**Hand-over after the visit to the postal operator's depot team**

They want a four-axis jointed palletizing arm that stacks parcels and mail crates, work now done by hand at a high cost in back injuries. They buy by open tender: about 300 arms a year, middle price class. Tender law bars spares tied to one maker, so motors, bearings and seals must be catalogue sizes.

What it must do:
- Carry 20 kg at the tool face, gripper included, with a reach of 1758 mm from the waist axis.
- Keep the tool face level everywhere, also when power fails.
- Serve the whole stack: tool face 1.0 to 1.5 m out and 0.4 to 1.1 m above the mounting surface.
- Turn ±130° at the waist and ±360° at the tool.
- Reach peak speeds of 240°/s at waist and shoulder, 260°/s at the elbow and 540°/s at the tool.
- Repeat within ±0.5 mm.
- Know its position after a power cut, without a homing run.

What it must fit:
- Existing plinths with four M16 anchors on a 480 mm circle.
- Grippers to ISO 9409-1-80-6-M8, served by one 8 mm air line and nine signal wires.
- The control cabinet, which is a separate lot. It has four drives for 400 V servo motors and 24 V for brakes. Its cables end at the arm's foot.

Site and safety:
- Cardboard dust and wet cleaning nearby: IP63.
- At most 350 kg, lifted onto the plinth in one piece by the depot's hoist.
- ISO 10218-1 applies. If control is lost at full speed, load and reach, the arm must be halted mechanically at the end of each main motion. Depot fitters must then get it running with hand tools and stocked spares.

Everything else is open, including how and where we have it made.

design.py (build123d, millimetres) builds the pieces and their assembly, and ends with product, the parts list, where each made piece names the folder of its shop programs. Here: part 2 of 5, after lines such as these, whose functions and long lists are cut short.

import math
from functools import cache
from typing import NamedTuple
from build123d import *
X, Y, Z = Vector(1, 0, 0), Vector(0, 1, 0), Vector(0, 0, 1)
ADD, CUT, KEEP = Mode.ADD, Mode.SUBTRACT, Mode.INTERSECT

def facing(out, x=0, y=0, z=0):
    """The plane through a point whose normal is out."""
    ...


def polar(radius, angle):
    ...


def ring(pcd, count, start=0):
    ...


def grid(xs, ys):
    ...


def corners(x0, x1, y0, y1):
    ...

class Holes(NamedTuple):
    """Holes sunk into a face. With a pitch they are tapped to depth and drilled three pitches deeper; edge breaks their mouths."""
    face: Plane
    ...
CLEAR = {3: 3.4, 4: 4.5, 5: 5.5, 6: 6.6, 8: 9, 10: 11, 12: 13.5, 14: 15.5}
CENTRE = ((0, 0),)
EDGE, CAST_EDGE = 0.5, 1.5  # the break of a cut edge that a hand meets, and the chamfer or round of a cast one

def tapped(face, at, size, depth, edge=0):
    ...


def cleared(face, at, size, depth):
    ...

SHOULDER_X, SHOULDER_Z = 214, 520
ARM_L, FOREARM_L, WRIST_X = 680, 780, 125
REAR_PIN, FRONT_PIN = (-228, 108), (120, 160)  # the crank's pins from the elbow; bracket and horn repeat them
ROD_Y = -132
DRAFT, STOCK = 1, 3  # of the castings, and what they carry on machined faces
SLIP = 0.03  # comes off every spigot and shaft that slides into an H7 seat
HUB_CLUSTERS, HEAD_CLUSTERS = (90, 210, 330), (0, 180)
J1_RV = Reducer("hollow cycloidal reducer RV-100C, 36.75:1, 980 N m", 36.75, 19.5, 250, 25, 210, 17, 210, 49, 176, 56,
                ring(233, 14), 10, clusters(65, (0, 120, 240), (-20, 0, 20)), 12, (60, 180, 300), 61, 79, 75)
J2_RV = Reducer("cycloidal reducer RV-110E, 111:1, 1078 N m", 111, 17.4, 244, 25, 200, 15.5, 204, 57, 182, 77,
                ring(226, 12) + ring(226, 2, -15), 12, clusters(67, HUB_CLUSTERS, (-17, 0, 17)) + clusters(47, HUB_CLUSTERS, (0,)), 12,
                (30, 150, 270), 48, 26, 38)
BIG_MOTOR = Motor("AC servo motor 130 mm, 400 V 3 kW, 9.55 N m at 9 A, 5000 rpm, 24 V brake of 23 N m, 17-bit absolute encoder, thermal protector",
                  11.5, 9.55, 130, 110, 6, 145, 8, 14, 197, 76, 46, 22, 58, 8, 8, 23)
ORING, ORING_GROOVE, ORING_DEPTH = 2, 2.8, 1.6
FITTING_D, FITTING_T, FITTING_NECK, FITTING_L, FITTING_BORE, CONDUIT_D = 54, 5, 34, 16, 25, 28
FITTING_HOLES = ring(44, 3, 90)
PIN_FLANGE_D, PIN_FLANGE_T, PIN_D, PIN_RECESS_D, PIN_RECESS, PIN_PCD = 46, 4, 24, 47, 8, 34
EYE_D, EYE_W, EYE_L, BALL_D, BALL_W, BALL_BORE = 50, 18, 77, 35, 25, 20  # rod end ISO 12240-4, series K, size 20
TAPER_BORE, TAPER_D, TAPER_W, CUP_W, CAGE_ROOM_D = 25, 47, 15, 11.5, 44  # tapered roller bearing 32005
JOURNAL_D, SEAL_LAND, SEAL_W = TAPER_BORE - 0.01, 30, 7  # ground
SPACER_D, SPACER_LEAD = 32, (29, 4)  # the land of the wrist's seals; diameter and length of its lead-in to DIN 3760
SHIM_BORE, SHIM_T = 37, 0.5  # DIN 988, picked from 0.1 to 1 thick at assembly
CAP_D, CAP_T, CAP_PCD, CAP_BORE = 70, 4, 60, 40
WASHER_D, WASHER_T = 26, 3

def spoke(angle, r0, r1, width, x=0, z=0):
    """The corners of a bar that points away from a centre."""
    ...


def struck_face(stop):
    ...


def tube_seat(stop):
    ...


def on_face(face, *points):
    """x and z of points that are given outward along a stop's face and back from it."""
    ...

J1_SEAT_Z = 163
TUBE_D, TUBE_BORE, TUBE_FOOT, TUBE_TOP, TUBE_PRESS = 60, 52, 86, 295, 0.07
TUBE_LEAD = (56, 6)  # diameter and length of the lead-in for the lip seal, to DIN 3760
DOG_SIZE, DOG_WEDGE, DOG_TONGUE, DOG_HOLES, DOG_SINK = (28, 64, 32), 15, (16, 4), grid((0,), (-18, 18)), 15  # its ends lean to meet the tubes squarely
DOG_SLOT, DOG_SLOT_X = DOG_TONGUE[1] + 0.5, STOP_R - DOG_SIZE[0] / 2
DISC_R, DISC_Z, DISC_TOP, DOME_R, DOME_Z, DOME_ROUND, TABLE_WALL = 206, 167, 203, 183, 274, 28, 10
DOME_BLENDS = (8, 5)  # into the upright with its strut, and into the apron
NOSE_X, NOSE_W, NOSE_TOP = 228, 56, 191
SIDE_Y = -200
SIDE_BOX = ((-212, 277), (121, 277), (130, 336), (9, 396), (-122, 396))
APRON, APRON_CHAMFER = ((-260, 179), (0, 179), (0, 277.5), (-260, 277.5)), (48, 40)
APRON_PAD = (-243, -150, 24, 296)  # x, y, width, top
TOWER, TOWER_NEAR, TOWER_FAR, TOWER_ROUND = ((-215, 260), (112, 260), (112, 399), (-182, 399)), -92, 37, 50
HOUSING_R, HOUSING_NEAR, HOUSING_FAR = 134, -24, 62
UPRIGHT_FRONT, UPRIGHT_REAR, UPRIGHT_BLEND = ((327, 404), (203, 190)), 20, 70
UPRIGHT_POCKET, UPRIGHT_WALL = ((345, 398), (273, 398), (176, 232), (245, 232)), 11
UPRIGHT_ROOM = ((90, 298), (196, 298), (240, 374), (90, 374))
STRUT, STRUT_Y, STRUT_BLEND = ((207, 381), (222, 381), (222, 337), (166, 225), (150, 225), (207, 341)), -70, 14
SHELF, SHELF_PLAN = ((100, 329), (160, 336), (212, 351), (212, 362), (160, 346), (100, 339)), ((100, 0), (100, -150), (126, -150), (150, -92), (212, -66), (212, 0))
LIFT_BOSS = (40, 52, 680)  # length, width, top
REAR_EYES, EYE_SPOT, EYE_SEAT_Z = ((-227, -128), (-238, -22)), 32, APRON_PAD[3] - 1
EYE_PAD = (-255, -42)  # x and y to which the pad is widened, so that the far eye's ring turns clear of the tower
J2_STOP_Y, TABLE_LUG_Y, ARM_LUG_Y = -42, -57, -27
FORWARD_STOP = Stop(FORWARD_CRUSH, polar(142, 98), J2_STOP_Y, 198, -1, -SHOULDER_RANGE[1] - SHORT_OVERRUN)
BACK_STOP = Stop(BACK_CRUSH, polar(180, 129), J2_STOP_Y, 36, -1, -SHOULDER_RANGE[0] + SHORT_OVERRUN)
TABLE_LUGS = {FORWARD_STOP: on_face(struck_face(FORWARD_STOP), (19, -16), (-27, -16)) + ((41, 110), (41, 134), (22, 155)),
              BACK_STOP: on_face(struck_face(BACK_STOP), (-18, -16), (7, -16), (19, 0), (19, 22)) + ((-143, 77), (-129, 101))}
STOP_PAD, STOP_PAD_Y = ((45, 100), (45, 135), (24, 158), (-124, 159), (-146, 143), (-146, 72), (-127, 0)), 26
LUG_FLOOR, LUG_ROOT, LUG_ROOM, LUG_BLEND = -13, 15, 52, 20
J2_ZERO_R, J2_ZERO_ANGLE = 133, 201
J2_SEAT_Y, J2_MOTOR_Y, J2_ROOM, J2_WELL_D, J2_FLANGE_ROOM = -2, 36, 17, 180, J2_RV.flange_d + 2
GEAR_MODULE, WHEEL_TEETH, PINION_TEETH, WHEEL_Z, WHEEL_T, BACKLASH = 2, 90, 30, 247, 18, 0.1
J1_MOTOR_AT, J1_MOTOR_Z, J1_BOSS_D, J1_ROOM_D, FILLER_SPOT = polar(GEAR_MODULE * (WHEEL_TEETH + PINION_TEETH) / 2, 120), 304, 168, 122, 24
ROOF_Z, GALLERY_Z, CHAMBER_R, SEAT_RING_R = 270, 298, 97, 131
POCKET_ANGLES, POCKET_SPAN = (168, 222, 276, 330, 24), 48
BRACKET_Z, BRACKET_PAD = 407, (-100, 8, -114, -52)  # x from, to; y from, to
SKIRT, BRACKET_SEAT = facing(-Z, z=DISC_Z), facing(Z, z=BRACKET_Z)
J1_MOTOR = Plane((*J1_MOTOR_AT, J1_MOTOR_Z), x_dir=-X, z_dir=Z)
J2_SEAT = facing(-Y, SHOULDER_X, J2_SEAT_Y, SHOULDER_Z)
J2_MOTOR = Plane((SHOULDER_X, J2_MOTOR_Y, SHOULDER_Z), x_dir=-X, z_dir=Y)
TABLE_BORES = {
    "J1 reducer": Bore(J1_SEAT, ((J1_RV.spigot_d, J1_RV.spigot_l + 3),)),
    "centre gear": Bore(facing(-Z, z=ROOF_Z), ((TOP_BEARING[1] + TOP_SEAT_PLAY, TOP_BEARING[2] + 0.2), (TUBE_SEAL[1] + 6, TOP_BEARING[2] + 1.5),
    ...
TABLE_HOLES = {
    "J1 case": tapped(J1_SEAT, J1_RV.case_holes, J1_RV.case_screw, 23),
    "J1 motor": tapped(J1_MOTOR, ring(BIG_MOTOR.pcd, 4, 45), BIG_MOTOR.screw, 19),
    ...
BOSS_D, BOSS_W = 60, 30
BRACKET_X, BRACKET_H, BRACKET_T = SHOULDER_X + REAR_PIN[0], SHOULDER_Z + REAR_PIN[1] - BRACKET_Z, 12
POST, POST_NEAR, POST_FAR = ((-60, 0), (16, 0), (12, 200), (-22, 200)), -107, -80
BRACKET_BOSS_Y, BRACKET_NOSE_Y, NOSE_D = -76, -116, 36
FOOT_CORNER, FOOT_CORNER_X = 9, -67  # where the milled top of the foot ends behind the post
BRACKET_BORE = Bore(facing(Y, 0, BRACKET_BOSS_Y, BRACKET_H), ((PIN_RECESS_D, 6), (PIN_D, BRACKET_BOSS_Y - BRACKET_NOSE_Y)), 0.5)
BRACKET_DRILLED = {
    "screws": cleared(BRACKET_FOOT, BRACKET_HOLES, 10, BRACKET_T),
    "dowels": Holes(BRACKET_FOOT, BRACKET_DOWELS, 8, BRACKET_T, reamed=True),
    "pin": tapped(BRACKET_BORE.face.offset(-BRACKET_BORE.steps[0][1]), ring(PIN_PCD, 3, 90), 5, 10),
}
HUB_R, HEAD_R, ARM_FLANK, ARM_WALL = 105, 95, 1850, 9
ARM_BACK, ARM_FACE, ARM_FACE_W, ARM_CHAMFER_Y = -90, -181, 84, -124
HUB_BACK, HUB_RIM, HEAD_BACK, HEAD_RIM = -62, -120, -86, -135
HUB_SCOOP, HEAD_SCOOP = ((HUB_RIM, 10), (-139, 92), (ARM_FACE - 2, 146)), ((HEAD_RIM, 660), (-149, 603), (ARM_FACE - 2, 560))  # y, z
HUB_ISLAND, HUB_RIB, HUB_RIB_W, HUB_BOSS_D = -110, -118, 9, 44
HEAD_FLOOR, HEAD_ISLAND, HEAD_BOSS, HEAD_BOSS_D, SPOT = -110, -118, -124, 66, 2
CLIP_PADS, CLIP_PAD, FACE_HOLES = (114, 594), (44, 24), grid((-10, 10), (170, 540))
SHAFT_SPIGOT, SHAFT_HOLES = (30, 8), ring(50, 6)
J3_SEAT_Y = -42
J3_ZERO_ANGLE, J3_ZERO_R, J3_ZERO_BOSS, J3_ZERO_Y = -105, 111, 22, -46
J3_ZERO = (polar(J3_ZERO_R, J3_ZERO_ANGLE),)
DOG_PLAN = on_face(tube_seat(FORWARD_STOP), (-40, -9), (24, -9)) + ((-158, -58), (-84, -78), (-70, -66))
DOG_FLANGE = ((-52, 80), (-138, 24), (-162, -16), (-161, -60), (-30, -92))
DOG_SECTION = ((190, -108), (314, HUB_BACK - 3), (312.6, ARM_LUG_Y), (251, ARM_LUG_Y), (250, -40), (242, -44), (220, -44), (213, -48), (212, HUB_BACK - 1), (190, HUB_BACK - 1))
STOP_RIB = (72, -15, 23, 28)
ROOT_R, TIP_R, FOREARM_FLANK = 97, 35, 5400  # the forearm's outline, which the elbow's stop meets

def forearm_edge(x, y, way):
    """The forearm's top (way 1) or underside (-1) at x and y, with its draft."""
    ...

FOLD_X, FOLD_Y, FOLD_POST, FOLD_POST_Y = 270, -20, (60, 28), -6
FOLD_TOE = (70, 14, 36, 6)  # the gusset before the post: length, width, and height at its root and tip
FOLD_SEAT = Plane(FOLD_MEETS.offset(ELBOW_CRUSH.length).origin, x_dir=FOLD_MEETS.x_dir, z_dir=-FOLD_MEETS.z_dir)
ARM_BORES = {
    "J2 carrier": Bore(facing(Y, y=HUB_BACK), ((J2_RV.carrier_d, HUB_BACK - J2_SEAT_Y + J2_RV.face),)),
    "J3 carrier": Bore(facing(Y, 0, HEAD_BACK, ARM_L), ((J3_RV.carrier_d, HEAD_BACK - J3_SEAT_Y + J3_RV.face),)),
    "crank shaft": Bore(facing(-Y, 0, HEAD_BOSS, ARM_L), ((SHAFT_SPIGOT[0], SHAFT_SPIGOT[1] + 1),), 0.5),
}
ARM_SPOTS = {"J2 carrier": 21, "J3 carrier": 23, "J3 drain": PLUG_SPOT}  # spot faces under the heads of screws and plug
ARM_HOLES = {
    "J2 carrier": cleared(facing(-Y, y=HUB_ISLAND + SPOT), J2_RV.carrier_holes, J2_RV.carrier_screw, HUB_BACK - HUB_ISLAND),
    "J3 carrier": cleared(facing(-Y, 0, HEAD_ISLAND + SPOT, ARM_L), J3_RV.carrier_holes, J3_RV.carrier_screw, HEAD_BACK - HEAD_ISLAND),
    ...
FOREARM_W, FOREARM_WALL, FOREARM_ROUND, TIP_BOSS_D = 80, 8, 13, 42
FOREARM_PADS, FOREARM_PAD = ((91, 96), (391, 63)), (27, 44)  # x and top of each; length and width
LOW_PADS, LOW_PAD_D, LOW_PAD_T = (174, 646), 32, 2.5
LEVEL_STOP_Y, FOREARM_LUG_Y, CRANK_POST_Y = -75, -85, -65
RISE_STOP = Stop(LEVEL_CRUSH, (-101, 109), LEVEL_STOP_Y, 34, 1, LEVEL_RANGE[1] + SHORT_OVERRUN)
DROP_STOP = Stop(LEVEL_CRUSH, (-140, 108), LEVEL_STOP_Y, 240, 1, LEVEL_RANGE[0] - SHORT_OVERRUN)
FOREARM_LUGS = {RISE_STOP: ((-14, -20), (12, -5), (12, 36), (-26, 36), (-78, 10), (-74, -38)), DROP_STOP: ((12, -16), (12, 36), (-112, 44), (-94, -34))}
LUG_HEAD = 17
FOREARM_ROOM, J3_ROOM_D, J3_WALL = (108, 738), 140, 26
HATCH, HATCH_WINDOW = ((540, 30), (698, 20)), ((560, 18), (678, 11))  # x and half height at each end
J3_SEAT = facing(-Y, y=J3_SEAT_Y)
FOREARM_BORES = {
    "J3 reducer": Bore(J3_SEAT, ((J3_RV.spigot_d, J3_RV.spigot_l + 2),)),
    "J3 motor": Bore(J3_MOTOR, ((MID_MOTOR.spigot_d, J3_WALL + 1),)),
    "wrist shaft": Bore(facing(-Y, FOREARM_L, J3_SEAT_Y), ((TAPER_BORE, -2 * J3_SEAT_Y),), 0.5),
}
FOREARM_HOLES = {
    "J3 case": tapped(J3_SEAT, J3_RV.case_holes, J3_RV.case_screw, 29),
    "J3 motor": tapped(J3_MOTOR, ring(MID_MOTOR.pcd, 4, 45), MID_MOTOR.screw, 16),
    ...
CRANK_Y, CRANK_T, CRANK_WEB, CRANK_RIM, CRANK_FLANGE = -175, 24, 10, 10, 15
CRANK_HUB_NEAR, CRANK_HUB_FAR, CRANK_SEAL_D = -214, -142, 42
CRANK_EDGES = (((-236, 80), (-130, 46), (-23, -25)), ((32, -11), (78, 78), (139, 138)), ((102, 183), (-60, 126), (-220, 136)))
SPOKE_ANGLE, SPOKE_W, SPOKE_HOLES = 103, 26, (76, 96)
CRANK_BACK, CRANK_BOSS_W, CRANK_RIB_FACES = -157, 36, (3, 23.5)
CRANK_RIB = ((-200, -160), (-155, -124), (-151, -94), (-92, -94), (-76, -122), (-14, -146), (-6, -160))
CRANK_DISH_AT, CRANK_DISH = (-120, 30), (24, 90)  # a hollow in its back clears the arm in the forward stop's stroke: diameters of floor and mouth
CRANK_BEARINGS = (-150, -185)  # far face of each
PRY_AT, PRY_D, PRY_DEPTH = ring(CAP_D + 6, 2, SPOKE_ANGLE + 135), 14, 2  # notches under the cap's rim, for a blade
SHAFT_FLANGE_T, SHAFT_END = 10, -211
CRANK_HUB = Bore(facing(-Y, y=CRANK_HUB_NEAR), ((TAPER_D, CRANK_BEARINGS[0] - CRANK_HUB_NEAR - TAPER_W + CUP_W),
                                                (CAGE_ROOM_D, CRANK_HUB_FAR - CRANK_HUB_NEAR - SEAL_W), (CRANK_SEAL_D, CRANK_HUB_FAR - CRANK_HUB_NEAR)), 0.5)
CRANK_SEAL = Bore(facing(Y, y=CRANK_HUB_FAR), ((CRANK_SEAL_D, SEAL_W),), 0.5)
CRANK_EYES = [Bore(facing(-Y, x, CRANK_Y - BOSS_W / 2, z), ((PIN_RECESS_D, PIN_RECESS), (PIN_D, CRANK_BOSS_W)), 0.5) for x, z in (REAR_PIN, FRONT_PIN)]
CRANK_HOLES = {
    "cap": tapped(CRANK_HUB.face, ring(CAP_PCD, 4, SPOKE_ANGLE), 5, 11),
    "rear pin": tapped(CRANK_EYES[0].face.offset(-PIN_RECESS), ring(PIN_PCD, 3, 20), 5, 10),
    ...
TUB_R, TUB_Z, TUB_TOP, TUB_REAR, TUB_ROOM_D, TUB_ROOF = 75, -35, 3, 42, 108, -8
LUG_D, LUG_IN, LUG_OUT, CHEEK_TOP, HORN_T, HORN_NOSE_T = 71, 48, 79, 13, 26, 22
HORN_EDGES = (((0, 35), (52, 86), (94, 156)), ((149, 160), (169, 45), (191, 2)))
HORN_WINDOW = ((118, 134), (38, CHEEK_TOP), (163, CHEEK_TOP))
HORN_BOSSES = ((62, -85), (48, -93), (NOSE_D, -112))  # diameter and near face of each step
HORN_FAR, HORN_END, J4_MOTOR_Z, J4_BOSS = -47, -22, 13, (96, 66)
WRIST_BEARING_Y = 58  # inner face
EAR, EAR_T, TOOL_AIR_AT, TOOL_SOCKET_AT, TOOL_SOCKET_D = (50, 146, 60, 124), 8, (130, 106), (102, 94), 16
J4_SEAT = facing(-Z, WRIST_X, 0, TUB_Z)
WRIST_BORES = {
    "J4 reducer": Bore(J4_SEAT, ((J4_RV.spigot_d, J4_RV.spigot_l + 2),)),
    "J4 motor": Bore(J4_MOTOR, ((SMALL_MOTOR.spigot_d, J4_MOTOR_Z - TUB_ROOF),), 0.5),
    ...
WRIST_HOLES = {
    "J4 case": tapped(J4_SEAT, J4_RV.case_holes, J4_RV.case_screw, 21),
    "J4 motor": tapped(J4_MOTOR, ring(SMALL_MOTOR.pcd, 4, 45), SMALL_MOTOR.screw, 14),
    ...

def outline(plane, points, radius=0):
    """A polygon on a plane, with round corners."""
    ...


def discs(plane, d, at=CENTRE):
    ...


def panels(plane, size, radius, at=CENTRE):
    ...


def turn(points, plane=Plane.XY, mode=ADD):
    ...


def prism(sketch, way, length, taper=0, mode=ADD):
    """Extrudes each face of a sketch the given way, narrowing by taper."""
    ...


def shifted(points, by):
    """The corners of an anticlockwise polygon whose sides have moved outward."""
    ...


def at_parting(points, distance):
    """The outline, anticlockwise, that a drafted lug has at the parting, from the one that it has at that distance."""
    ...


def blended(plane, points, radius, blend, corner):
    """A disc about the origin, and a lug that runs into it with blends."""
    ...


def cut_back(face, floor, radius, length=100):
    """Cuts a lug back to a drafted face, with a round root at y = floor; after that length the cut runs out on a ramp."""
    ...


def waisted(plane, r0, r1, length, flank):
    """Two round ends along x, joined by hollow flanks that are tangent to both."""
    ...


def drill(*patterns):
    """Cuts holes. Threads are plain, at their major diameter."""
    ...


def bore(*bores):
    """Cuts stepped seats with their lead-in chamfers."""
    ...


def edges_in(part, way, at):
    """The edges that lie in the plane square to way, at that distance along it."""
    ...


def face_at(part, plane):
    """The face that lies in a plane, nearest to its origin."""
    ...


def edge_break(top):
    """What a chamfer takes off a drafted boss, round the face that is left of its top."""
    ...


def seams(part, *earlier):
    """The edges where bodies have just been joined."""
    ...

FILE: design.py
# ================================================================ turntable
@cache
def drawn_block(profile, near, far, radius, edge):
    """A block of the turntable, drafted both ways from y = 0; profile is its outline at y = near."""
    grown = -near * math.tan(math.radians(DRAFT))
    with BuildPart() as block:
        parting = outline(facing(-Y), shifted(profile, grown), radius + grown)
        prism(parting, -Y, -near, DRAFT)
        if far:
            prism(parting, Y, far, DRAFT)
        fillet(edges_in(block, Y, near) + (edges_in(block, Y, far) if far else []), edge)
    return block.part


@cache
def dome():
    with BuildPart() as part:
        with BuildSketch(Plane.XZ) as section:
            with BuildLine():
                Polyline((0, DISC_Z), (DISC_R, DISC_Z), (DISC_R, DISC_TOP - 1), (DOME_R, DISC_TOP + 5), (DOME_R, DOME_Z - 2),
                         (CHAMBER_R + 12, DOME_Z + 4), (CHAMBER_R + 9, GALLERY_Z - 8), (0, GALLERY_Z + 2), close=True)
            make_face()
            for corner, radius in (((DOME_R, DOME_Z), DOME_ROUND), ((DOME_R, DISC_TOP), 9), ((DISC_R, DISC_TOP), 4)):
                fillet(section.vertices().sort_by_distance(corner)[0], radius)
        revolve(axis=Axis.Z)
    return part.part


@cache
def upright():
    """The J2 housing on its leaning web, with the strut blended in."""
    with BuildPart() as part:
        with BuildSketch(facing(-Y)) as profile:
            with Locations((SHOULDER_X, SHOULDER_Z)):
                Circle(HOUSING_R + 0.5)
            tangent = Vector(SHOULDER_X, SHOULDER_Z) + Vector(*polar(HOUSING_R, -10))
            with BuildLine():
                Polyline((SHOULDER_X, SHOULDER_Z), tangent, *UPRIGHT_FRONT, (UPRIGHT_REAR, UPRIGHT_FRONT[1][1]), (UPRIGHT_REAR, TOWER[2][1] - 3),
                         (SHOULDER_X, TOWER[2][1] - 3), close=True)
            make_face()
            fillet(profile.vertices().sort_by_distance((SHOULDER_X - 50, TOWER[2][1]))[0], UPRIGHT_BLEND / 2)
            fillet(profile.vertices().sort_by_distance(UPRIGHT_FRONT[0])[0], 12)
        prism(profile.sketch, -Y, -HOUSING_NEAR, DRAFT)
        prism(profile.sketch, Y, HOUSING_FAR, DRAFT)
        fillet(edges_in(part, Y, HOUSING_NEAR) + edges_in(part, Y, HOUSING_FAR), 3)
        web, strut = part.part, drawn_block(STRUT[::-1], STRUT_Y, 0, 3, 2.5)
        add(strut)
        fillet(seams(part.part, web, strut), STRUT_BLEND)
    return part.part


@cache
def apron():
    """The low end of the cable box, which overhangs the base's connector box."""
    with BuildPart() as part:
        add(drawn_block(APRON, SIDE_Y, TOWER_FAR, 4, 3))
        x, (run, depth) = APRON[0][0], APRON_CHAMFER
        prism(outline(Plane.XY, [(x + 2 * run, SIDE_Y - depth), (x - run, SIDE_Y + 2 * depth), (x - run, SIDE_Y - depth)]), Z, SHOULDER_Z, mode=CUT)
    return part.part


@cache
def plinth():
    """Carries the side box down onto the shoulder of the dome."""
    with BuildPart() as part:
        add(drawn_block(corners(-20, SIDE_BOX[1][0] - 3, DOME_Z - DOME_ROUND, DOME_Z + 8), SIDE_Y, 0, 3, 2))
        prism(discs(Plane.XY, 2 * DOME_R - 12), Z, SHOULDER_Z, mode=KEEP)
    return part.part


def tower_plan(wall=0):
    """The tower from above: its front is rounded toward the arm."""
    front, near = TOWER[1][0] + 3 - wall, TOWER_NEAR - 1 + wall
    with BuildSketch(facing(Z, z=DISC_Z)) as plan:
        Polygon(*corners(-DISC_R - 50, front, near, DISC_R), align=None)
        fillet(plan.vertices().sort_by_distance((front, near))[0], TOWER_ROUND - wall)
    return plan.sketch


@cache
def tower():
    """The raised middle, in which the harness turns out of the centre tube."""
    with BuildPart() as part:
        add(drawn_block(TOWER, TOWER_NEAR, TOWER_FAR, 8, 5))
        prism(tower_plan(), Z, SHOULDER_Z, mode=KEEP)
    return part.part


@cache
def shelf():
    with BuildPart() as part:
        prism(outline(facing(-Y), shifted(SHELF, 1.5)), -Y, -SIDE_Y * 0.8, DRAFT)
        with BuildSketch(facing(Z, z=DOME_Z)) as plan:
            with BuildLine():
                Polyline(*SHELF_PLAN[:3])
                ThreePointArc(*SHELF_PLAN[2:5])
                Polyline(*SHELF_PLAN[4:], SHELF_PLAN[0])
            make_face()
        extrude(amount=SHOULDER_Z - DOME_Z, mode=KEEP)
    return part.part


@cache
def motor_boss():
    """Carries the J1 motor beside the tower."""
    with BuildPart() as boss:
        (x, y), r = J1_MOTOR_AT, J1_BOSS_D / 2
        with BuildSketch(facing(Z, z=DISC_TOP - 8)):
            with BuildLine():
                Polyline((x - r, y), (x - r - 3, 0), (x + r + 3, 0), (x + r, y))
                ThreePointArc((x + r, y), (x, y + r), (x - r, y))
            make_face()
        extrude(amount=J1_MOTOR_Z)
        split(bisect_by=Plane((x, y + r, J1_MOTOR_Z + STOCK - 1), z_dir=Z + Y * math.tan(math.radians(DRAFT))), keep=Keep.BOTTOM)
    return boss.part


def shoulder_lugs():
    """The lugs that the shoulder's crush tubes meet, on their pad."""
    with BuildPart() as lugs:
        plan = outline(facing(-Y), STOP_PAD, 6)
        prism(plan, -Y, -LUG_FLOOR, DRAFT)
        prism(plan, Y, STOP_PAD_Y, DRAFT)
        for stop, lug in TABLE_LUGS.items():
            prism(outline(facing(-Y), at_parting(lug, -stop.y), 3), -Y, -TABLE_LUG_Y, DRAFT)
    return Pos(SHOULDER_X, 0, SHOULDER_Z) * lugs.part


@cache
def turntable_body():
    """The turntable's outside as cast; the mould parts at y = 0."""
    with BuildPart() as body:
        add([dome(), upright()])
        fillet(seams(body.part, dome(), upright()).filter_by(lambda edge: edge.center().Y < HOUSING_NEAR + 4 and edge.center().X > TOWER[1][0]), DOME_BLENDS[0])
        domed = body.part
        add(apron())
        fillet(seams(body.part, domed, apron()).filter_by(lambda edge: edge.center().Y < APRON_PAD[1] and edge.center().X > APRON[1][0] - 3), DOME_BLENDS[1])
        add(drawn_block(SIDE_BOX, SIDE_Y, 0, 8, 2))
        add([tower(), shelf(), plinth()])
        add(drawn_block(corners(DOME_R - 20, NOSE_X, DISC_Z - 2, NOSE_TOP), -NOSE_W / 2, NOSE_W / 2, 4, 3))
        split(bisect_by=Plane.XY.offset(DISC_Z))
        length, width, top = LIFT_BOSS
        add(drawn_block(corners(SHOULDER_X - length / 2, SHOULDER_X + length / 2, SHOULDER_Z + HOUSING_R - 9, top + STOCK), 10 - width / 2, 10 + width / 2, 4, 3))
        x, y, width, top = APRON_PAD
        add(drawn_block(corners(x, x + width * 2, APRON[2][1] - 8, top), y, 0, 4, 3))
        add(drawn_block(corners(EYE_PAD[0], x + width, APRON[2][1] - 8, top + 1), EYE_PAD[1], 0, 2, 1.5))
        x0, x1, y0, y1 = BRACKET_PAD
        add(drawn_block(corners(x0, x1, TOWER[2][1] - 8, BRACKET_Z + STOCK), y0, 0, 4, 3))
        add(motor_boss())
        prism(discs(facing(Z, z=DISC_Z), 2 * SEAT_RING_R), -Z, DISC_Z - J1_SEAT_Z + STOCK, 30)
        add(shoulder_lugs())
        for stop in TABLE_LUGS:
            cut_back(Plane(Pos(SHOULDER_X, 0, SHOULDER_Z) * struck_face(stop).location), LUG_FLOOR, LUG_ROOT, LUG_ROOM)
        add(drawn_block(spoke(J2_ZERO_ANGLE, J2_ZERO_R - 8, J2_ZERO_R + 9, 20, SHOULDER_X, SHOULDER_Z), HOUSING_NEAR, 0, 3, 0.5))
        cast_d, room_d, rim = J2_FLANGE_ROOM - 2 * STOCK, J2_RV.spigot_d - 2 * STOCK, J2_SEAT_Y - TABLE_LUG_Y + 1
        turn([(0, STOCK - J2_ROOM), (room_d - 2, STOCK - J2_ROOM), (room_d, STOCK), (cast_d - 1, STOCK), (cast_d + 1.5, rim), (0, rim)], J2_SEAT, CUT)
        mouth = HOUSING_FAR - J2_MOTOR_Y + 1
        turn([(0, STOCK), (J2_WELL_D + 4, STOCK), (J2_WELL_D + 10, mouth), (0, mouth)], J2_MOTOR, CUT)
    return body.part


@cache
def upright_pocket():
    with BuildPart() as pocket:
        prism(outline(facing(-Y, y=HOUSING_NEAR + UPRIGHT_WALL), UPRIGHT_POCKET, 6), Y, HOUSING_FAR - HOUSING_NEAR - 2 * UPRIGHT_WALL)
        add(dome(), mode=CUT)
    return pocket.part


@cache
def gear_chamber():
    """The grease room of the centre gear and the pinion."""
    with BuildPart() as room:
        wide = J1_RV.spigot_d - 6
        turn([(0, J1_SEAT_Z - 1), (wide, J1_SEAT_Z - 1), (wide, WHEEL_Z - 20), (2 * CHAMBER_R, WHEEL_Z - 5), (2 * CHAMBER_R, ROOF_Z - 2),
              (2 * CHAMBER_R - 4, ROOF_Z), (0, ROOF_Z)])
        low, high = WHEEL_Z - 36 - J1_MOTOR_Z, -TABLE_BORES["J1 motor"].steps[0][1] + 2
        turn([(0, low), (J1_ROOM_D - 30, low), (J1_ROOM_D, low + 15), (J1_ROOM_D, high - 10), (J1_ROOM_D - 18, high), (0, high)], J1_MOTOR)
    return room.part


@cache
def dome_pockets():
    """Pockets under the dome, with ribs between them."""
    with BuildPart() as pockets:
        inner, outer, top = SEAT_RING_R + 3, DOME_R - TABLE_WALL, DOME_Z - 13
        section = [(inner, DISC_Z - 5), (DISC_R - 12, DISC_Z - 5), (DISC_R - 13, DISC_TOP - 14), (outer, DISC_TOP - 9), (outer - 1, top - 16), (outer - 16, top),
                   (inner - 14, top), (inner - 16, DISC_TOP + 10), (inner, DISC_TOP - 4)]
        for angle in POCKET_ANGLES:
            start = Plane((0, 0, 0), x_dir=Vector(*polar(1, angle)), z_dir=Vector(*polar(1, angle - 90)))
            revolve(outline(start, section, 3), Axis.Z, POCKET_SPAN)
        prism(outline(facing(Z, z=DISC_Z - 6), corners(DOME_R - 8, NOSE_X, -NOSE_W / 2, NOSE_W / 2)), Z, DOME_Z, mode=CUT)
    return pockets.part


@cache
def cable_gallery():
    """The way of the harness from the centre tube to the side box and the three conduit fittings."""
    with BuildPart() as room:
        prism(outline(facing(-Y, y=TOWER_NEAR + TABLE_WALL), shifted(TOWER, -TABLE_WALL), 5), Y, TOWER_FAR - TOWER_NEAR - 2 * TABLE_WALL + 1)
        prism(tower_plan(TABLE_WALL + 2), Z, SHOULDER_Z, mode=KEEP)
        prism(outline(facing(-Y, y=SIDE_Y + 16), shifted(SIDE_BOX, -TABLE_WALL), 5), Y, TOWER_NEAR - SIDE_Y - 16)
        x0, x1, y0, y1 = BRACKET_PAD
        prism(outline(facing(-Y, y=TOWER_NEAR - 5), corners(x0 - 25, 80, GALLERY_Z - 9, 350), 5), Y, 20)
        prism(outline(facing(-Y, y=HOUSING_NEAR + UPRIGHT_WALL), UPRIGHT_ROOM, 6), Y, HOUSING_FAR - HOUSING_NEAR - 2 * UPRIGHT_WALL)
        split(bisect_by=Plane.XY.offset(GALLERY_Z))
        prism(outline(facing(Z, z=BRACKET_Z - 30), corners(x0, x1, y0, y1), 5), Z, 30, mode=CUT)
        prism(side_window(SIDE_Y - 1), Y, 18)
    return room.part


def side_window(y):
    window = shifted(SIDE_BOX, -18)
    return outline(facing(-Y, y=y), window, 8)


@cache
def apron_room():
    with BuildPart() as room:
        (x, low), (run, depth) = APRON[0], APRON_CHAMFER
        plan = ((x, TOWER_FAR), (x, SIDE_Y + depth), (x + run, SIDE_Y), (-60, SIDE_Y), (-60, TOWER_FAR))
        prism(outline(facing(Z, z=low - 12), shifted(plan, -TABLE_WALL), 6), Z, APRON[2][1] - low + 12 - TABLE_WALL)
        prism(discs(Plane.XY, 2 * DISC_R + 4), Z, DISC_TOP + 8, mode=CUT)
        prism(discs(Plane.XY, 2 * DOME_R + 4), Z, SHOULDER_Z, mode=CUT)
    return room.part


def lift_boss_top():
    return panels(TABLE_HOLES["eye"].face, (LIFT_BOSS[0] - 3 * EDGE, LIFT_BOSS[1] - 2 * EDGE), 3).face()


@cache
def make_turntable():
    with BuildPart() as table:
        add(turntable_body())
        add([upright_pocket(), gear_chamber(), dome_pockets(), cable_gallery(), apron_room()], mode=CUT)
        split(bisect_by=Plane.XY.offset(J1_SEAT_Z))
        split(bisect_by=Plane.XY.offset(LIFT_BOSS[2]), keep=Keep.BOTTOM)
        x0, x1, y0, y1 = BRACKET_PAD
        prism(outline(BRACKET_SEAT, corners(x0 - 10, x1 + 10, y0 - 5, 5)), Z, 10, mode=CUT)
        prism(panels(J1_MOTOR, (BIG_MOTOR.frame + 2, BIG_MOTOR.frame + 2), 10), Z, 10, mode=CUT)
        prism(discs(J1_MOTOR, FILLER_SPOT, TABLE_HOLES["J1 filler"].at), Z, 10, mode=CUT)
        prism(discs(J2_MOTOR, J2_WELL_D), Y, 2 * STOCK, mode=CUT)
        prism(discs(J2_SEAT, J2_FLANGE_ROOM), -Y, J2_SEAT_Y - TABLE_LUG_Y + 1, mode=CUT)
        prism(discs(TABLE_HOLES["rear eyes"].face, EYE_SPOT, REAR_EYES), Z, 2 * STOCK, -45, CUT)
        with BuildSketch(facing(Z, NOSE_X, 0, DISC_Z)):
            SlotCenterToCenter(2 * (NOSE_X - DOG_SLOT_X), DOG_TONGUE[0])
        extrude(amount=DOG_SLOT, mode=CUT)
        for plane in (SKIRT, BRACKET_SEAT):
            chamfer(face_at(table, plane).outer_wire().edges(), EDGE)
        add(edge_break(lift_boss_top()), mode=CUT)
        bore(*TABLE_BORES.values())
        drill(*TABLE_HOLES.values())
    return table.part


# ================================================================ rod bracket
@cache
def bracket_body():
    """The mould parts through the post; the foot is drawn with it."""
    with BuildPart() as body:
        middle, (x0, x1, y0, y1) = (POST_NEAR + POST_FAR) / 2, BRACKET_PAD
        parting = facing(-Y, y=middle)
        post = outline(parting, POST, 4)
        prism(post, -Y, middle - POST_NEAR, 2 * DRAFT)
        prism(post, Y, POST_FAR - middle, 2 * DRAFT)
        fillet(edges_in(body, Y, POST_NEAR) + edges_in(body, Y, POST_FAR), 3)
        foot = outline(parting, corners(x0 - BRACKET_X, x1 - BRACKET_X, -STOCK, BRACKET_T + STOCK))
        prism(foot, -Y, middle - y0, DRAFT)
        prism(foot, Y, y1 - middle, DRAFT)
        turn([(0, 0), (BOSS_D - 5, 0), (BOSS_D - 1, -2), (BOSS_D, middle - BRACKET_BOSS_Y), (BOSS_D - 1, 2 - BOSS_W - 2), (BOSS_D - 5, -BOSS_W - 2),
              (NOSE_D + 4, -BOSS_W - 2), (NOSE_D, BRACKET_NOSE_Y - BRACKET_BOSS_Y), (0, BRACKET_NOSE_Y - BRACKET_BOSS_Y)], BRACKET_BORE.face)
    return body.part


@cache
def make_rod_bracket():
    with BuildPart() as bracket:
        add(bracket_body())
        split(bisect_by=Plane.XY)
        top = BRACKET_T + 2 * FOOT_CORNER
        prism(outline(facing(-Y, y=BRACKET_BOSS_Y), corners(-BRACKET_H, BRACKET_H, BRACKET_T, top)), Y, BRACKET_H, mode=CUT)
        prism(outline(facing(-Y), corners(-BRACKET_H, FOOT_CORNER_X + FOOT_CORNER, BRACKET_T, top + 1), FOOT_CORNER), -Y, BRACKET_H, mode=CUT)
        bore(BRACKET_BORE)
        drill(*BRACKET_DRILLED.values())
    return bracket.part


# ================================================================ lower arm
@cache
def arm_shell(wall=0):
    """The waisted beam with its raised, chamfered face; with a wall, its inside."""
    with BuildPart() as beam:
        plan = waisted(Plane((0, ARM_BACK - wall, 0), x_dir=Z, z_dir=-Y), HUB_R - wall, HEAD_R - wall, ARM_L, ARM_FLANK + wall)
        prism(plan, -Y, ARM_BACK - ARM_FACE, DRAFT)
        slope = (ARM_CHAMFER_Y - ARM_FACE) / (HUB_R - ARM_FACE_W / 2)
        section = ((-ARM_FACE_W / 2, ARM_FACE), (ARM_FACE_W / 2, ARM_FACE), (ARM_FACE_W / 2 + (-ARM_FACE) / slope, 0), (-ARM_FACE_W / 2 + ARM_FACE / slope, 0))
        prism(outline(facing(Z, z=-2 * HUB_R), shifted(section, -wall), 16 - wall), Z, 2 * ARM_L, mode=KEEP)
    return beam.part


@cache
def arm_scoops():
    """What the face loses toward each end, so that the screws and the conduit lie open."""
    with BuildPart() as scoops:
        with BuildSketch(Plane.YZ):
            for arc, end in ((HUB_SCOOP, -2 * HUB_R), (HEAD_SCOOP, ARM_L + 2 * HEAD_R)):
                with BuildLine():
                    ThreePointArc(*arc)
                    Polyline(arc[2], (arc[2][0], end), (arc[0][0], end), arc[0])
                make_face()
        extrude(amount=2 * HUB_R, both=True)
    return scoops.part


def fold_post():
    """Its face toward the forearm is the crush tube's seat; its heel stands on the arm's rear wall, and its toe runs to the front one."""
    with BuildPart() as post:
        (thick, width), (toe_l, toe_w, root_h, tip_h) = FOLD_POST, FOLD_TOE
        x, y = FOLD_SEAT.origin.X, ARM_BACK - 1
        foot = Plane((x, y, FOLD_SEAT.origin.Z), x_dir=FOLD_SEAT.x_dir.cross(Y), z_dir=Y)
        way = math.copysign(1, foot.x_dir.dot(FOLD_SEAT.z_dir))
        prism(outline(foot, corners(way * toe_l, -way * thick / 2, -toe_w / 2, toe_w / 2), 4), Y, 2 * root_h, DRAFT)
        flank = ((x - thick, y), (x + toe_l, y), (x + toe_l, y + tip_h), (x, y + root_h), (x - thick, y + root_h))
        prism(outline(Plane.XY, flank), Z, ARM_L, mode=KEEP)
        plan = at_parting(corners(0, -way * thick, -width / 2, width / 2), FOLD_SEAT.origin.Y - y)
        prism(outline(foot, plan, 6), Y, FOLD_POST_Y - y, DRAFT)
    return post.part

@cache
def arm_dog():
    with BuildPart() as dog:
        foot = facing(-Y, y=DOG_SECTION[0][1])
        prism(outline(foot, at_parting(DOG_PLAN, J2_STOP_Y - foot.origin.Y), 2), Y, -foot.origin.Y, DRAFT)
        cut_back(tube_seat(FORWARD_STOP), HUB_BACK - 0.3, 5.5)
        prism(outline(foot, DOG_FLANGE, 4), Y, HUB_BACK - foot.origin.Y, DRAFT)
        turn(DOG_SECTION, facing(Y), KEEP)
    return dog.part


def stop_rib():
    with BuildPart() as rib:
        (half, below, above, tip), seat, foot = STOP_RIB, tube_seat(BACK_STOP), ARM_BACK - 1
        x, z = seat.origin.X, seat.origin.Z
        prism(outline(facing(-Y, y=foot), at_parting(corners(-half, half, z + below, z + above), J2_STOP_Y - foot), 4), Y, ARM_LUG_Y - foot, DRAFT)
        flank = ((-half - 12, foot - 9), (half + 16, foot - 9), (x + tip, ARM_LUG_Y), (x + tip - 6, ARM_LUG_Y + 9), (x - 9, ARM_LUG_Y + 9), (-half - 12, foot + 4))
        prism(outline(Plane.XY, flank), Z, ARM_L, mode=KEEP)
        cut_back(seat, TABLE_LUG_Y - 8, 8.5)
    return rib.part


@cache
def arm_body():
    with BuildPart() as body:
        add(arm_shell())
        add(arm_scoops(), mode=CUT)
        fillet(edges_in(body, Y, HUB_RIM).filter_by(GeomType.CIRCLE), CAST_EDGE)
        turn([(0, 0), (2 * HUB_R - 5, 0), (2 * HUB_R - 1, -2), (2 * HUB_R, ARM_BACK - HUB_BACK), (0, ARM_BACK - HUB_BACK)], ARM_BORES["J2 carrier"].face)
        turn([(0, 0), (2 * HEAD_R - 5, 0), (2 * HEAD_R, ARM_BACK - HEAD_BACK), (0, ARM_BACK - HEAD_BACK)], ARM_BORES["J3 carrier"].face)
        add([arm_dog(), stop_rib()])
        prism(discs(facing(-Y, 0, ARM_BACK, ARM_L), J3_ZERO_BOSS + 2, J3_ZERO), Y, J3_ZERO_Y - ARM_BACK, 2)
        add(fold_post())
    return body.part


@cache
def arm_room():
    """The inside, less the ribs, bosses and screw pads that stand on its floor."""
    with BuildPart() as room:
        add(arm_shell(ARM_WALL))
        floor = ARM_BACK - ARM_WALL
        hub, head = facing(-Y, y=floor + 1), facing(-Y, 0, floor + 1, ARM_L)
        prism(discs(hub, HUB_BOSS_D + 2), -Y, floor + 1 - HUB_RIM, 2, CUT)
        for angle in J2_RV.cranks:
            rib = Plane(hub.origin, x_dir=hub.x_dir * polar(1, angle)[0] + hub.y_dir * polar(1, angle)[1], z_dir=-Y)
            prism(outline(rib, corners(0, HUB_R + 2, -HUB_RIB_W / 2 - 0.5, HUB_RIB_W / 2 + 0.5)), -Y, floor + 1 - HUB_RIB, 2, CUT)
        for angle in HUB_CLUSTERS:
            pad = [polar(r, angle + turned) for r, turned in ((25, 0), (80, -30), (85, 0), (80, 30))]
            prism(outline(hub, pad, 11), -Y, floor + 1 - HUB_ISLAND, 3, CUT)
        prism(discs(head, 2 * HEAD_R - 16), -Y, floor + 1 - HEAD_FLOOR, mode=CUT)
        for angle in HEAD_CLUSTERS:
            pad = [polar(r, angle + turned) for r, turned in ((42, -62), (70, -44), (68, 0), (70, 44), (42, 62))]
            prism(outline(head, pad, 9), -Y, floor + 1 - HEAD_ISLAND, 3, CUT)
        prism(discs(head, HEAD_BOSS_D + 2), -Y, floor + 1 - HEAD_BOSS, 2, CUT)
        prism(panels(hub, CLIP_PAD, 3, grid((0,), CLIP_PADS)), -Y, floor + 1 - HUB_ISLAND, 3, CUT)
    return room.part


def arm_boss_tops():
    return [discs(ARM_HOLES[name].face, d - 2 * EDGE).face() for name, d in (("crank shaft", HEAD_BOSS_D), ("drain", HUB_BOSS_D))]


def arm_spots(name):
    return Holes(ARM_HOLES[name].face.offset(SPOT), ARM_HOLES[name].at, ARM_SPOTS[name], SPOT, flat=True, edge=EDGE)


@cache
def make_lower_arm():
    with BuildPart() as arm:
        add(arm_body())
        add(arm_room(), mode=CUT)
        add([edge_break(top) for top in arm_boss_tops()], mode=CUT)
        drill(*map(arm_spots, ARM_SPOTS))
        bore(*ARM_BORES.values())
        drill(*ARM_HOLES.values())
    return arm.part


# ================================================================ forearm
@cache
def forearm_beam(wall=0):
    """The tapering beam; with a wall, its inside."""
    with BuildPart() as beam:
        plan = waisted(facing(-Y), ROOT_R - 0.5 - wall, TIP_R + 0.5 - wall, FOREARM_L, FOREARM_FLANK + wall)
        for way in (1, -1):
            prism(plan, Y * way, FOREARM_W / 2 - wall, DRAFT)
        fillet(edges_in(beam, Y, FOREARM_W / 2 - wall) + edges_in(beam, Y, wall - FOREARM_W / 2), FOREARM_ROUND - wall)
    return beam.part


def forearm_lug(stop):
    """Carries the crush tube of a level stop."""
    seat = tube_seat(stop)
    (x0, z0), (x1, z1) = on_face(seat, (-LUG_HEAD, 0), (-LUG_HEAD - 1, 0))
    with BuildPart() as lug:
        prism(blended(facing(-Y), at_parting(on_face(seat, *FOREARM_LUGS[stop]), -stop.y), ROOT_R - 2, LUG_BLEND, 4), -Y, -FOREARM_LUG_Y, DRAFT)
        cut_back(Plane((x0, stop.y, z0), z_dir=Vector(x1 - x0, -math.tan(math.radians(DRAFT)), z1 - z0)), J3_SEAT_Y, 12, 3 * ROOT_R)
        cut_back(seat, J3_SEAT_Y, LUG_BLEND)
        fillet(edges_in(lug, Y, J3_SEAT_Y).filter_by(GeomType.LINE, reverse=True), CAST_EDGE)
    return lug.part


@cache
def forearm_body():
    with BuildPart() as body:
        add(forearm_beam())
        half = -J3_SEAT_Y
        turn([(0, -half), (2 * ROOT_R - 3, -half), (2 * ROOT_R - 0.6, 2 - half), (2 * ROOT_R + 1, 0), (2 * ROOT_R - 0.6, half - 2), (2 * ROOT_R - 3, half), (0, half)], facing(Y))
        turn([(0, -half), (TIP_BOSS_D, -half), (TIP_BOSS_D + 6, 0), (TIP_BOSS_D, half), (0, half)], facing(Y, FOREARM_L))
        length, width = FOREARM_PAD
        for x, top in FOREARM_PADS:
            add(drawn_block(corners(x - length / 2, x + length / 2, top - 18, top), -width / 2, width / 2, 2.5, 2))
        for x in LOW_PADS:
            rear, front = ((end, forearm_edge(end, 0, 1).origin.Z + LOW_PAD_T) for end in (x - LOW_PAD_D / 2, x + LOW_PAD_D / 2))
            add(drawn_block(((rear[0], rear[1] - 8), (front[0], front[1] - 8), front, rear), -LOW_PAD_D / 2, LOW_PAD_D / 2, 2, 1.5))
        add([forearm_lug(stop) for stop in FOREARM_LUGS])
    return body.part


def hatch_outline(plane, ends, radius):
    (x0, h0), (x1, h1) = ends
    return outline(plane, ((x0, -h0), (x1, -h1), (x1, h1), (x0, h0)), radius)


@cache
def forearm_room():
    with BuildPart() as room:
        add(forearm_beam(FOREARM_WALL))
        prism(outline(facing(-Y, y=-FOREARM_W), corners(*FOREARM_ROOM, -ROOT_R, ROOT_R)), Y, 2 * FOREARM_W, mode=KEEP)
        prism(hatch_outline(facing(-Y, y=-FOREARM_W / 2 - 1), HATCH_WINDOW, 6), Y, FOREARM_WALL + 3)
    return room.part


@cache
def forearm_well():
    """The grease room behind the J3 reducer."""
    with BuildPart() as well:
        depth = -2 * J3_SEAT_Y - J3_WALL
        turn([(0, 1), (J3_ROOM_D + 4, 1), (J3_ROOM_D, 4 - depth), (J3_ROOM_D - 8, -depth), (0, -depth)], J3_SEAT)
    return well.part


@cache
def make_forearm():
    with BuildPart() as forearm:
        add(forearm_body())
        add([forearm_room(), forearm_well()], mode=CUT)
        bore(*FOREARM_BORES.values())
        drill(*FOREARM_HOLES.values())
    return forearm.part


# ================================================================ bell crank
def crank_plan():
    with BuildSketch() as plan:
        with BuildLine():
            for arc, following in zip(CRANK_EDGES, CRANK_EDGES[1:] + CRANK_EDGES[:1]):
                ThreePointArc(*arc)
                Line(arc[2], following[0])
        make_face()
    return plan.sketch


def crank_openings(rim, keep):
    """The two fields between the rims, the spoke and the bosses."""
    with BuildSketch() as fields:
        add(crank_plan())
        offset(amount=-rim, kind=Kind.INTERSECTION)
        Circle(CAP_D / 2 + 14 + keep / 2, mode=CUT)
        with Locations(REAR_PIN, FRONT_PIN):
            Circle(BOSS_D / 2 + 12 + keep, mode=CUT)
        Rectangle(2 * ARM_L, SPOKE_W + keep, rotation=SPOKE_ANGLE, mode=CUT)
        fillet(fields.vertices(), 3.5)
    return fields.sketch


def crank_post():
    """The post that the level stops meet, on its rib."""
    rim, parting, height = Edge.make_three_point_arc(*CRANK_EDGES[2]), facing(-Y, y=CRANK_Y), CRANK_POST_Y - CRANK_Y
    top, bottom = (2 * (rim.radius + inward) for inward in CRANK_RIB_FACES)
    slant = 2 * height * math.tan(math.radians(DRAFT))
    with BuildPart() as post:
        turn([(top, 0), (bottom, 0), (bottom - slant, height), (top + slant, height)], facing(Y, rim.arc_center.X, CRANK_Y, rim.arc_center.Y))
        prism(outline(Plane.XY, CRANK_RIB), Z, ARM_L / 2, mode=KEEP)
        faces = on_face(struck_face(RISE_STOP), (-10, 4), (-10, 0), (11, 0)) + on_face(struck_face(DROP_STOP), (14, 4), (14, 0), (-17, 0))
        prism(outline(parting, at_parting(faces, LEVEL_STOP_Y - CRANK_Y), 3), Y, height, DRAFT)
    return post.part


@cache
def crank_body():
    with BuildPart() as body:
        parting = facing(-Y, y=CRANK_Y)
        prism(parting * crank_plan(), -Y, CRANK_T / 2, 2 * DRAFT)
        prism(parting * crank_plan(), Y, CRANK_BACK - CRANK_Y, 2 * DRAFT)
        fillet(edges_in(body, Y, CRANK_Y - CRANK_T / 2) + edges_in(body, Y, CRANK_BACK), 2)
        mouths, floors = (crank_openings(CRANK_RIM + draft, 2 * draft).faces().sort_by(Axis.X) for draft in (0, 1))
        for mouth, floor in zip(mouths, floors):
            loft([parting.offset(CRANK_T / 2 + 0.1) * mouth, parting.offset(CRANK_WEB / 2) * floor], ruled=True, mode=CUT)
        mouths, throats = (crank_openings(CRANK_RIM + CRANK_FLANGE - draft, CRANK_FLANGE - 2 * draft).faces().sort_by(Axis.X) for draft in (0.6, 0))
        for mouth, throat in zip(mouths, throats):
            loft([parting.offset(CRANK_Y - CRANK_BACK - 0.1) * mouth, parting * throat], ruled=True, mode=CUT)
            prism(parting * throat, -Y, CRANK_T, mode=CUT)
        dish = facing(Y, CRANK_DISH_AT[0], CRANK_Y, CRANK_DISH_AT[1])
        turn([(0, 0.5), (CRANK_DISH[0], 0.5), (CRANK_DISH[1], CRANK_BACK - CRANK_Y + 1), (0, CRANK_BACK - CRANK_Y + 1)], dish, CUT)
        add(crank_post())
        near, far = CRANK_Y - CRANK_HUB_NEAR, CRANK_Y - CRANK_HUB_FAR
        turn([(0, near), (CAP_D, near), (CAP_D + 2, 0), (CAP_D, far), (0, far)], parting)
        for x, z in (REAR_PIN, FRONT_PIN):
            half, back = BOSS_W / 2, BOSS_W / 2 - CRANK_BOSS_W
            turn([(0, half), (BOSS_D - 3, half), (BOSS_D - 0.5, half - 1.5), (BOSS_D + 0.5, 0), (BOSS_D - 0.5, back + 1.5), (BOSS_D - 3, back), (0, back)],
                 facing(-Y, x, CRANK_Y, z))
    return body.part


@cache
def make_bell_crank():
    with BuildPart() as crank:
        add(crank_body())
        bore(CRANK_HUB, CRANK_SEAL, *CRANK_EYES)
        prism(discs(CRANK_HUB.face, PRY_D, PRY_AT), Y, PRY_DEPTH, mode=CUT)
        drill(*CRANK_HOLES.values())
    return crank.part


# ================================================================ wrist
def tub_plan(plane, inset=0):
    """Straight cheeks that run into the round nose."""
    r = TUB_R - inset
    with BuildSketch(plane) as plan:
        with BuildLine():
            Polyline((WRIST_X, r), (-inset, r), (-inset, -r), (WRIST_X, -r))
            ThreePointArc((WRIST_X, -r), (WRIST_X + r, 0), (WRIST_X, r))
        make_face()
    return plan.sketch


@cache
def horn():
    """An open triangle that follows the near cheek round the nose."""
    with BuildPart() as part:
        with BuildSketch(facing(-Y, y=HORN_END)):
            with BuildLine():
                for arc in HORN_EDGES:
                    ThreePointArc(*arc)
                Line(HORN_EDGES[0][2], HORN_EDGES[1][0])
                Polyline(HORN_EDGES[1][2], (HORN_EDGES[1][2][0], 0), (0, 0), HORN_EDGES[0][0])
            make_face()
            with BuildSketch(mode=CUT) as window:
                Polygon(*HORN_WINDOW, align=None)
                fillet(window.vertices().sort_by(Axis.Y)[:2], 14)
                fillet(window.vertices().sort_by(Axis.Y)[-1], 7)
        extrude(amount=2 * TUB_R)
        prism(tub_plan(Plane.XY), Z, 2 * FRONT_PIN[1], mode=KEEP)
        with BuildSketch():
            add(tub_plan(Plane.XY, HORN_NOSE_T))
            split(bisect_by=Plane((0, HORN_T - TUB_R, 0), z_dir=Y))
        extrude(amount=2 * FRONT_PIN[1], dir=Z, mode=CUT)
        fillet(edges_in(part, Z, CHEEK_TOP).sort_by(Axis.Y)[0], CAST_EDGE)
        points, last = [(0, 0)], 0
        for d, y in HORN_BOSSES:
            points += [(d, last), (d, y - HORN_FAR + 1.5), (d - 3, y - HORN_FAR)]
            last = y - HORN_FAR
        points[1:2] = [(HORN_BOSSES[0][0] - 2 * CAST_EDGE, 0), (HORN_BOSSES[0][0], -CAST_EDGE)]
        turn([*points, (0, last)], WRIST_BORES["pin"].face)
    return part.part


def wrist_boss(plan, top):
    with BuildPart() as boss:
        prism(plan, Z, top, 3)
        chamfer(edges_in(boss, Z, top), CAST_EDGE)
    return boss.part


@cache
def wrist_body():
    """The mould parts at the pivot's height."""
    with BuildPart() as body:
        prism(tub_plan(Plane.XY), -Z, -TUB_Z, DRAFT)
        prism(tub_plan(Plane.XY), Z, TUB_TOP)
        add(horn())
        add(wrist_boss(outline(Plane.XY, corners(0, TUB_REAR + 30, LUG_IN + 1, TUB_R)), CHEEK_TOP))
        for way in (1, -1):
            prism(outline(Plane.XY, corners(-TUB_R, TUB_REAR, -LUG_IN - 1, LUG_IN + 1), 6), Z * way, 1 - TUB_Z, -DRAFT, CUT)
        chamfer(edges_in(body, Z, TUB_Z).filter_by(lambda edge: edge.center().X > 1), CAST_EDGE)
        for way in (1, -1):
            turn([(0, LUG_IN), (LUG_D, LUG_IN), (LUG_D + 1, LUG_OUT - 2), (LUG_D - 2, LUG_OUT), (0, LUG_OUT)], facing(Y * way))
        add(wrist_boss(panels(facing(Z, WRIST_X), (J4_BOSS[0] + 2, J4_BOSS[1] + 2), 9), J4_MOTOR_Z))
        prism(outline(facing(Z, z=TUB_TOP - EAR_T), corners(*EAR), 10), Z, EAR_T)
        turn([(0, 1), (TUB_ROOM_D + 4, 1), (TUB_ROOM_D + 2, TUB_Z - TUB_ROOF + 3), (TUB_ROOM_D - 4, TUB_Z - TUB_ROOF), (0, TUB_Z - TUB_ROOF)], J4_SEAT, CUT)
    return body.part


@cache
def make_wrist_body():
    with BuildPart() as wrist:
        add(wrist_body())
        split(bisect_by=Plane.XY.offset(TUB_Z))
        prism(discs(WRIST_BORES["pin"].face, PIN_RECESS_D + 3), Y, STOCK, mode=CUT)
        bore(*WRIST_BORES.values())
        drill(*WRIST_HOLES.values())
    return wrist.part


# ================================================================ turned pieces
def groove(d, z):
    """The outline of an O-ring groove about z in a spigot of diameter d."""
    floor = d - 2 * ORING_DEPTH
    return [(d, z - ORING_GROOVE / 2), (floor, z - ORING_GROOVE / 2), (floor, z + ORING_GROOVE / 2), (d, z + ORING_GROOVE / 2)]


def sleeve_section(bore_d, outer_d, length, edge):
    """Outside and inside of a plain sleeve, each from z = 0 upward."""
    return ([(outer_d - 2 * edge, 0), (outer_d, edge), (outer_d, length - edge), (outer_d - 2 * edge, length)],
            [(bore_d + 2 * edge, 0), (bore_d, edge), (bore_d, length - edge), (bore_d + 2 * edge, length)])


def turned(section, *patterns):
    """A piece from its outside and its inside (none if it is solid), with its holes."""
    outside, inside = section
    with BuildPart() as piece:
        turn(outside + (inside[::-1] or [(0, outside[-1][1]), (0, outside[0][1])]))
        if patterns:
            drill(*patterns)
    return piece.part


def pin_section(reach):
    """z = 0 is the seat of the flange; the rod end's ball sits at reach."""
    body, journal, end = PIN_D - SLIP, BALL_BORE - SLIP, reach + BALL_W - 0.4
    return [(PIN_FLANGE_D - 1, -PIN_FLANGE_T), (PIN_FLANGE_D, 0.5 - PIN_FLANGE_T), (PIN_FLANGE_D, 0), (body, 0), (body, reach - 0.5), (body - 1, reach),
            (journal, reach), (journal, end - 1), (journal - 2, end)], []


def pin_holes(reach):
    return {"flange": cleared(facing(-Z, z=-PIN_FLANGE_T), ring(PIN_PCD, 3), 5, PIN_FLANGE_T), "end": tapped(facing(Z, z=reach + BALL_W - 0.4), CENTRE, 8, 16)}


PIN_REACH = ROD_Y - BALL_W / 2 - CRANK_HOLES["rear pin"].face.origin.Y
HORN_PIN_REACH = WRIST_HOLES["pin"].face.origin.Y - ROD_Y - BALL_W / 2


def make_rod_pin():
    return turned(pin_section(PIN_REACH), *pin_holes(PIN_REACH).values())


def make_horn_pin():
    return turned(pin_section(HORN_PIN_REACH), *pin_holes(HORN_PIN_REACH).values())


WASHER_SECTION = sleeve_section(CLEAR[8], WASHER_D, WASHER_T, 0.4)


def make_end_washer():
    return turned(WASHER_SECTION)


# The crank shaft stands on the boss of the arm's head, with z toward the crank.
SHAFT_SHOULDER_Z, SHAFT_NUT_Z, SHAFT_END_Z = HEAD_BOSS - CRANK_BEARINGS[0], HEAD_BOSS - CRANK_BEARINGS[1] + TAPER_W, HEAD_BOSS - SHAFT_END
SHAFT_RELIEF, SHAFT_KEYWAY = (22.6, 3), (5, 2.2, 13)  # diameter and width; width, depth and length
CRANK_SHAFT_SECTION = ([(SHAFT_SPIGOT[0] - 2, -SHAFT_SPIGOT[1]), (SHAFT_SPIGOT[0] - SLIP, 1 - SHAFT_SPIGOT[1]), (SHAFT_SPIGOT[0] - SLIP, 0), (HEAD_BOSS_D - 2, 0),
                        (HEAD_BOSS_D - 2, SHAFT_FLANGE_T - 0.5), (HEAD_BOSS_D - 3, SHAFT_FLANGE_T), (SEAL_LAND, SHAFT_FLANGE_T), (SEAL_LAND, SHAFT_SHOULDER_Z - 1),
                        (SEAL_LAND - 1, SHAFT_SHOULDER_Z), (JOURNAL_D, SHAFT_SHOULDER_Z), (JOURNAL_D, SHAFT_NUT_Z - SHAFT_RELIEF[1]),
                        (SHAFT_RELIEF[0], SHAFT_NUT_Z - SHAFT_RELIEF[1]), (SHAFT_RELIEF[0], SHAFT_NUT_Z), (TAPER_BORE, SHAFT_NUT_Z),
                        (TAPER_BORE, SHAFT_END_Z - 1.2), (TAPER_BORE - 2.4, SHAFT_END_Z)], [])
CRANK_SHAFT_HOLES = cleared(facing(Z, z=SHAFT_FLANGE_T), SHAFT_HOLES, 6, SHAFT_FLANGE_T)


def make_crank_shaft():
    with BuildPart() as shaft:
        add(turned(CRANK_SHAFT_SECTION, CRANK_SHAFT_HOLES))
        width, depth, length = SHAFT_KEYWAY
        with BuildSketch(facing(Y, 0, TAPER_BORE / 2 - depth, SHAFT_END_Z)):
            SlotOverall(2 * length, width, rotation=90)
        extrude(amount=depth + 1, mode=CUT)
    return shaft.part


WRIST_SHAFT_L, WRIST_FLAT = 2 * (WRIST_BEARING_Y + TAPER_W), (14, 1.5)
WRIST_SHAFT_SECTION = ([(JOURNAL_D - 2, 0), (JOURNAL_D, 1), (JOURNAL_D, WRIST_SHAFT_L - 1), (JOURNAL_D - 2, WRIST_SHAFT_L)], [])


def make_wrist_shaft():
    with BuildPart() as shaft:
        add(turned(WRIST_SHAFT_SECTION))
        with BuildSketch(facing(X, TAPER_BORE / 2 - WRIST_FLAT[1], 0, WRIST_SHAFT_L / 2)):
            Rectangle(TAPER_BORE, WRIST_FLAT[0])
        extrude(amount=WRIST_FLAT[1] + 1, mode=CUT)
    return shaft.part


SPACER_L = WRIST_BEARING_Y + J3_SEAT_Y
SPACER_SECTION = ([(SPACER_D - 0.8, 0), (SPACER_D, 0.4), (SPACER_D, SPACER_L - SPACER_LEAD[1]), (SPACER_LEAD[0], SPACER_L)],
                  sleeve_section(TAPER_BORE + 0.1, SPACER_D, SPACER_L, 0.4)[1])
CUP_SLEEVE_SECTION = sleeve_section(CAP_BORE - 1, TAPER_D - 0.1, CRANK_BEARINGS[0] - CRANK_BEARINGS[1] - TAPER_W - SHIM_T, 0.4)
TUBE_SECTION = ([(TUBE_D - 1, 0), (TUBE_D + TUBE_PRESS, 2), (TUBE_D + TUBE_PRESS, 22), (TUBE_D, 23),
                 (TUBE_D, TUBE_TOP - TUBE_FOOT - TUBE_LEAD[1]), (TUBE_LEAD[0], TUBE_TOP - TUBE_FOOT)],
                [(TUBE_BORE + 2, 0), (TUBE_BORE, 1), (TUBE_BORE, TUBE_TOP - TUBE_FOOT - 0.5), (TUBE_BORE + 1, TUBE_TOP - TUBE_FOOT)])
FITTING_SECTION = ([(FITTING_D, 0), (FITTING_D, FITTING_T - 1), (FITTING_D - 2, FITTING_T), (FITTING_NECK, FITTING_T), (FITTING_NECK, FITTING_L - 1), (FITTING_NECK - 2, FITTING_L)],
                   [(FITTING_BORE + 2, 0), (FITTING_BORE, 1), (FITTING_BORE, FITTING_T), (CONDUIT_D + 0.2, FITTING_T), (CONDUIT_D + 0.2, FITTING_L)])
FITTING_DRILLED = cleared(facing(Z, z=FITTING_T), FITTING_HOLES, 4, FITTING_T)


def make_seal_spacer():
    return turned(SPACER_SECTION)


def make_cup_sleeve():
    return turned(CUP_SLEEVE_SECTION)


def make_cable_tube():
    return turned(TUBE_SECTION)


def crush_section(tube):
    return ([(tube.d - 1, 0), (tube.d, 0.5), (tube.d, tube.length - tube.nose[1]), (tube.nose[0], tube.length)],
            [(CLEAR[tube.screw], 0), (CLEAR[tube.screw], tube.floor), (tube.bore, tube.floor), (tube.bore, tube.length)])


def make_crush_tube(tube):
    return turned(crush_section(tube))


CRANK_CAP_L, WRIST_CAP_L, CAP_ORING_Z = CRANK_BEARINGS[1] - CUP_W - CRANK_HUB_NEAR, LUG_OUT - WRIST_BEARING_Y - TAPER_W - SHIM_T, -2.6
CAGE_ROOM = 9.5
CAP_DRILLED = cleared(facing(Z, z=CAP_T), ring(CAP_PCD, 4), 5, CAP_T)


def cap_section(spigot, relief=0):
    """z = 0 is the seat; the spigot holds the bearing's cup, and is relieved where the cage and the tab washer stand out."""
    d = TAPER_D - SLIP
    mouth = [(CAGE_ROOM_D, -spigot), (CAGE_ROOM_D, relief - spigot)] if relief else []
    return ([(d - 0.8, -spigot), (d, 0.4 - spigot), *groove(d, CAP_ORING_Z), (d, 0), (CAP_D, 0), (CAP_D, CAP_T - 0.6), (CAP_D - 1.2, CAP_T)],
            [*mouth, (CAP_BORE, relief - spigot), (CAP_BORE, -0.5), (0, -0.5), (0, CAP_T)])


def make_crank_cap():
    return turned(cap_section(CRANK_CAP_L, CAGE_ROOM), CAP_DRILLED)


def make_wrist_cap():
    return turned(cap_section(WRIST_CAP_L), CAP_DRILLED)
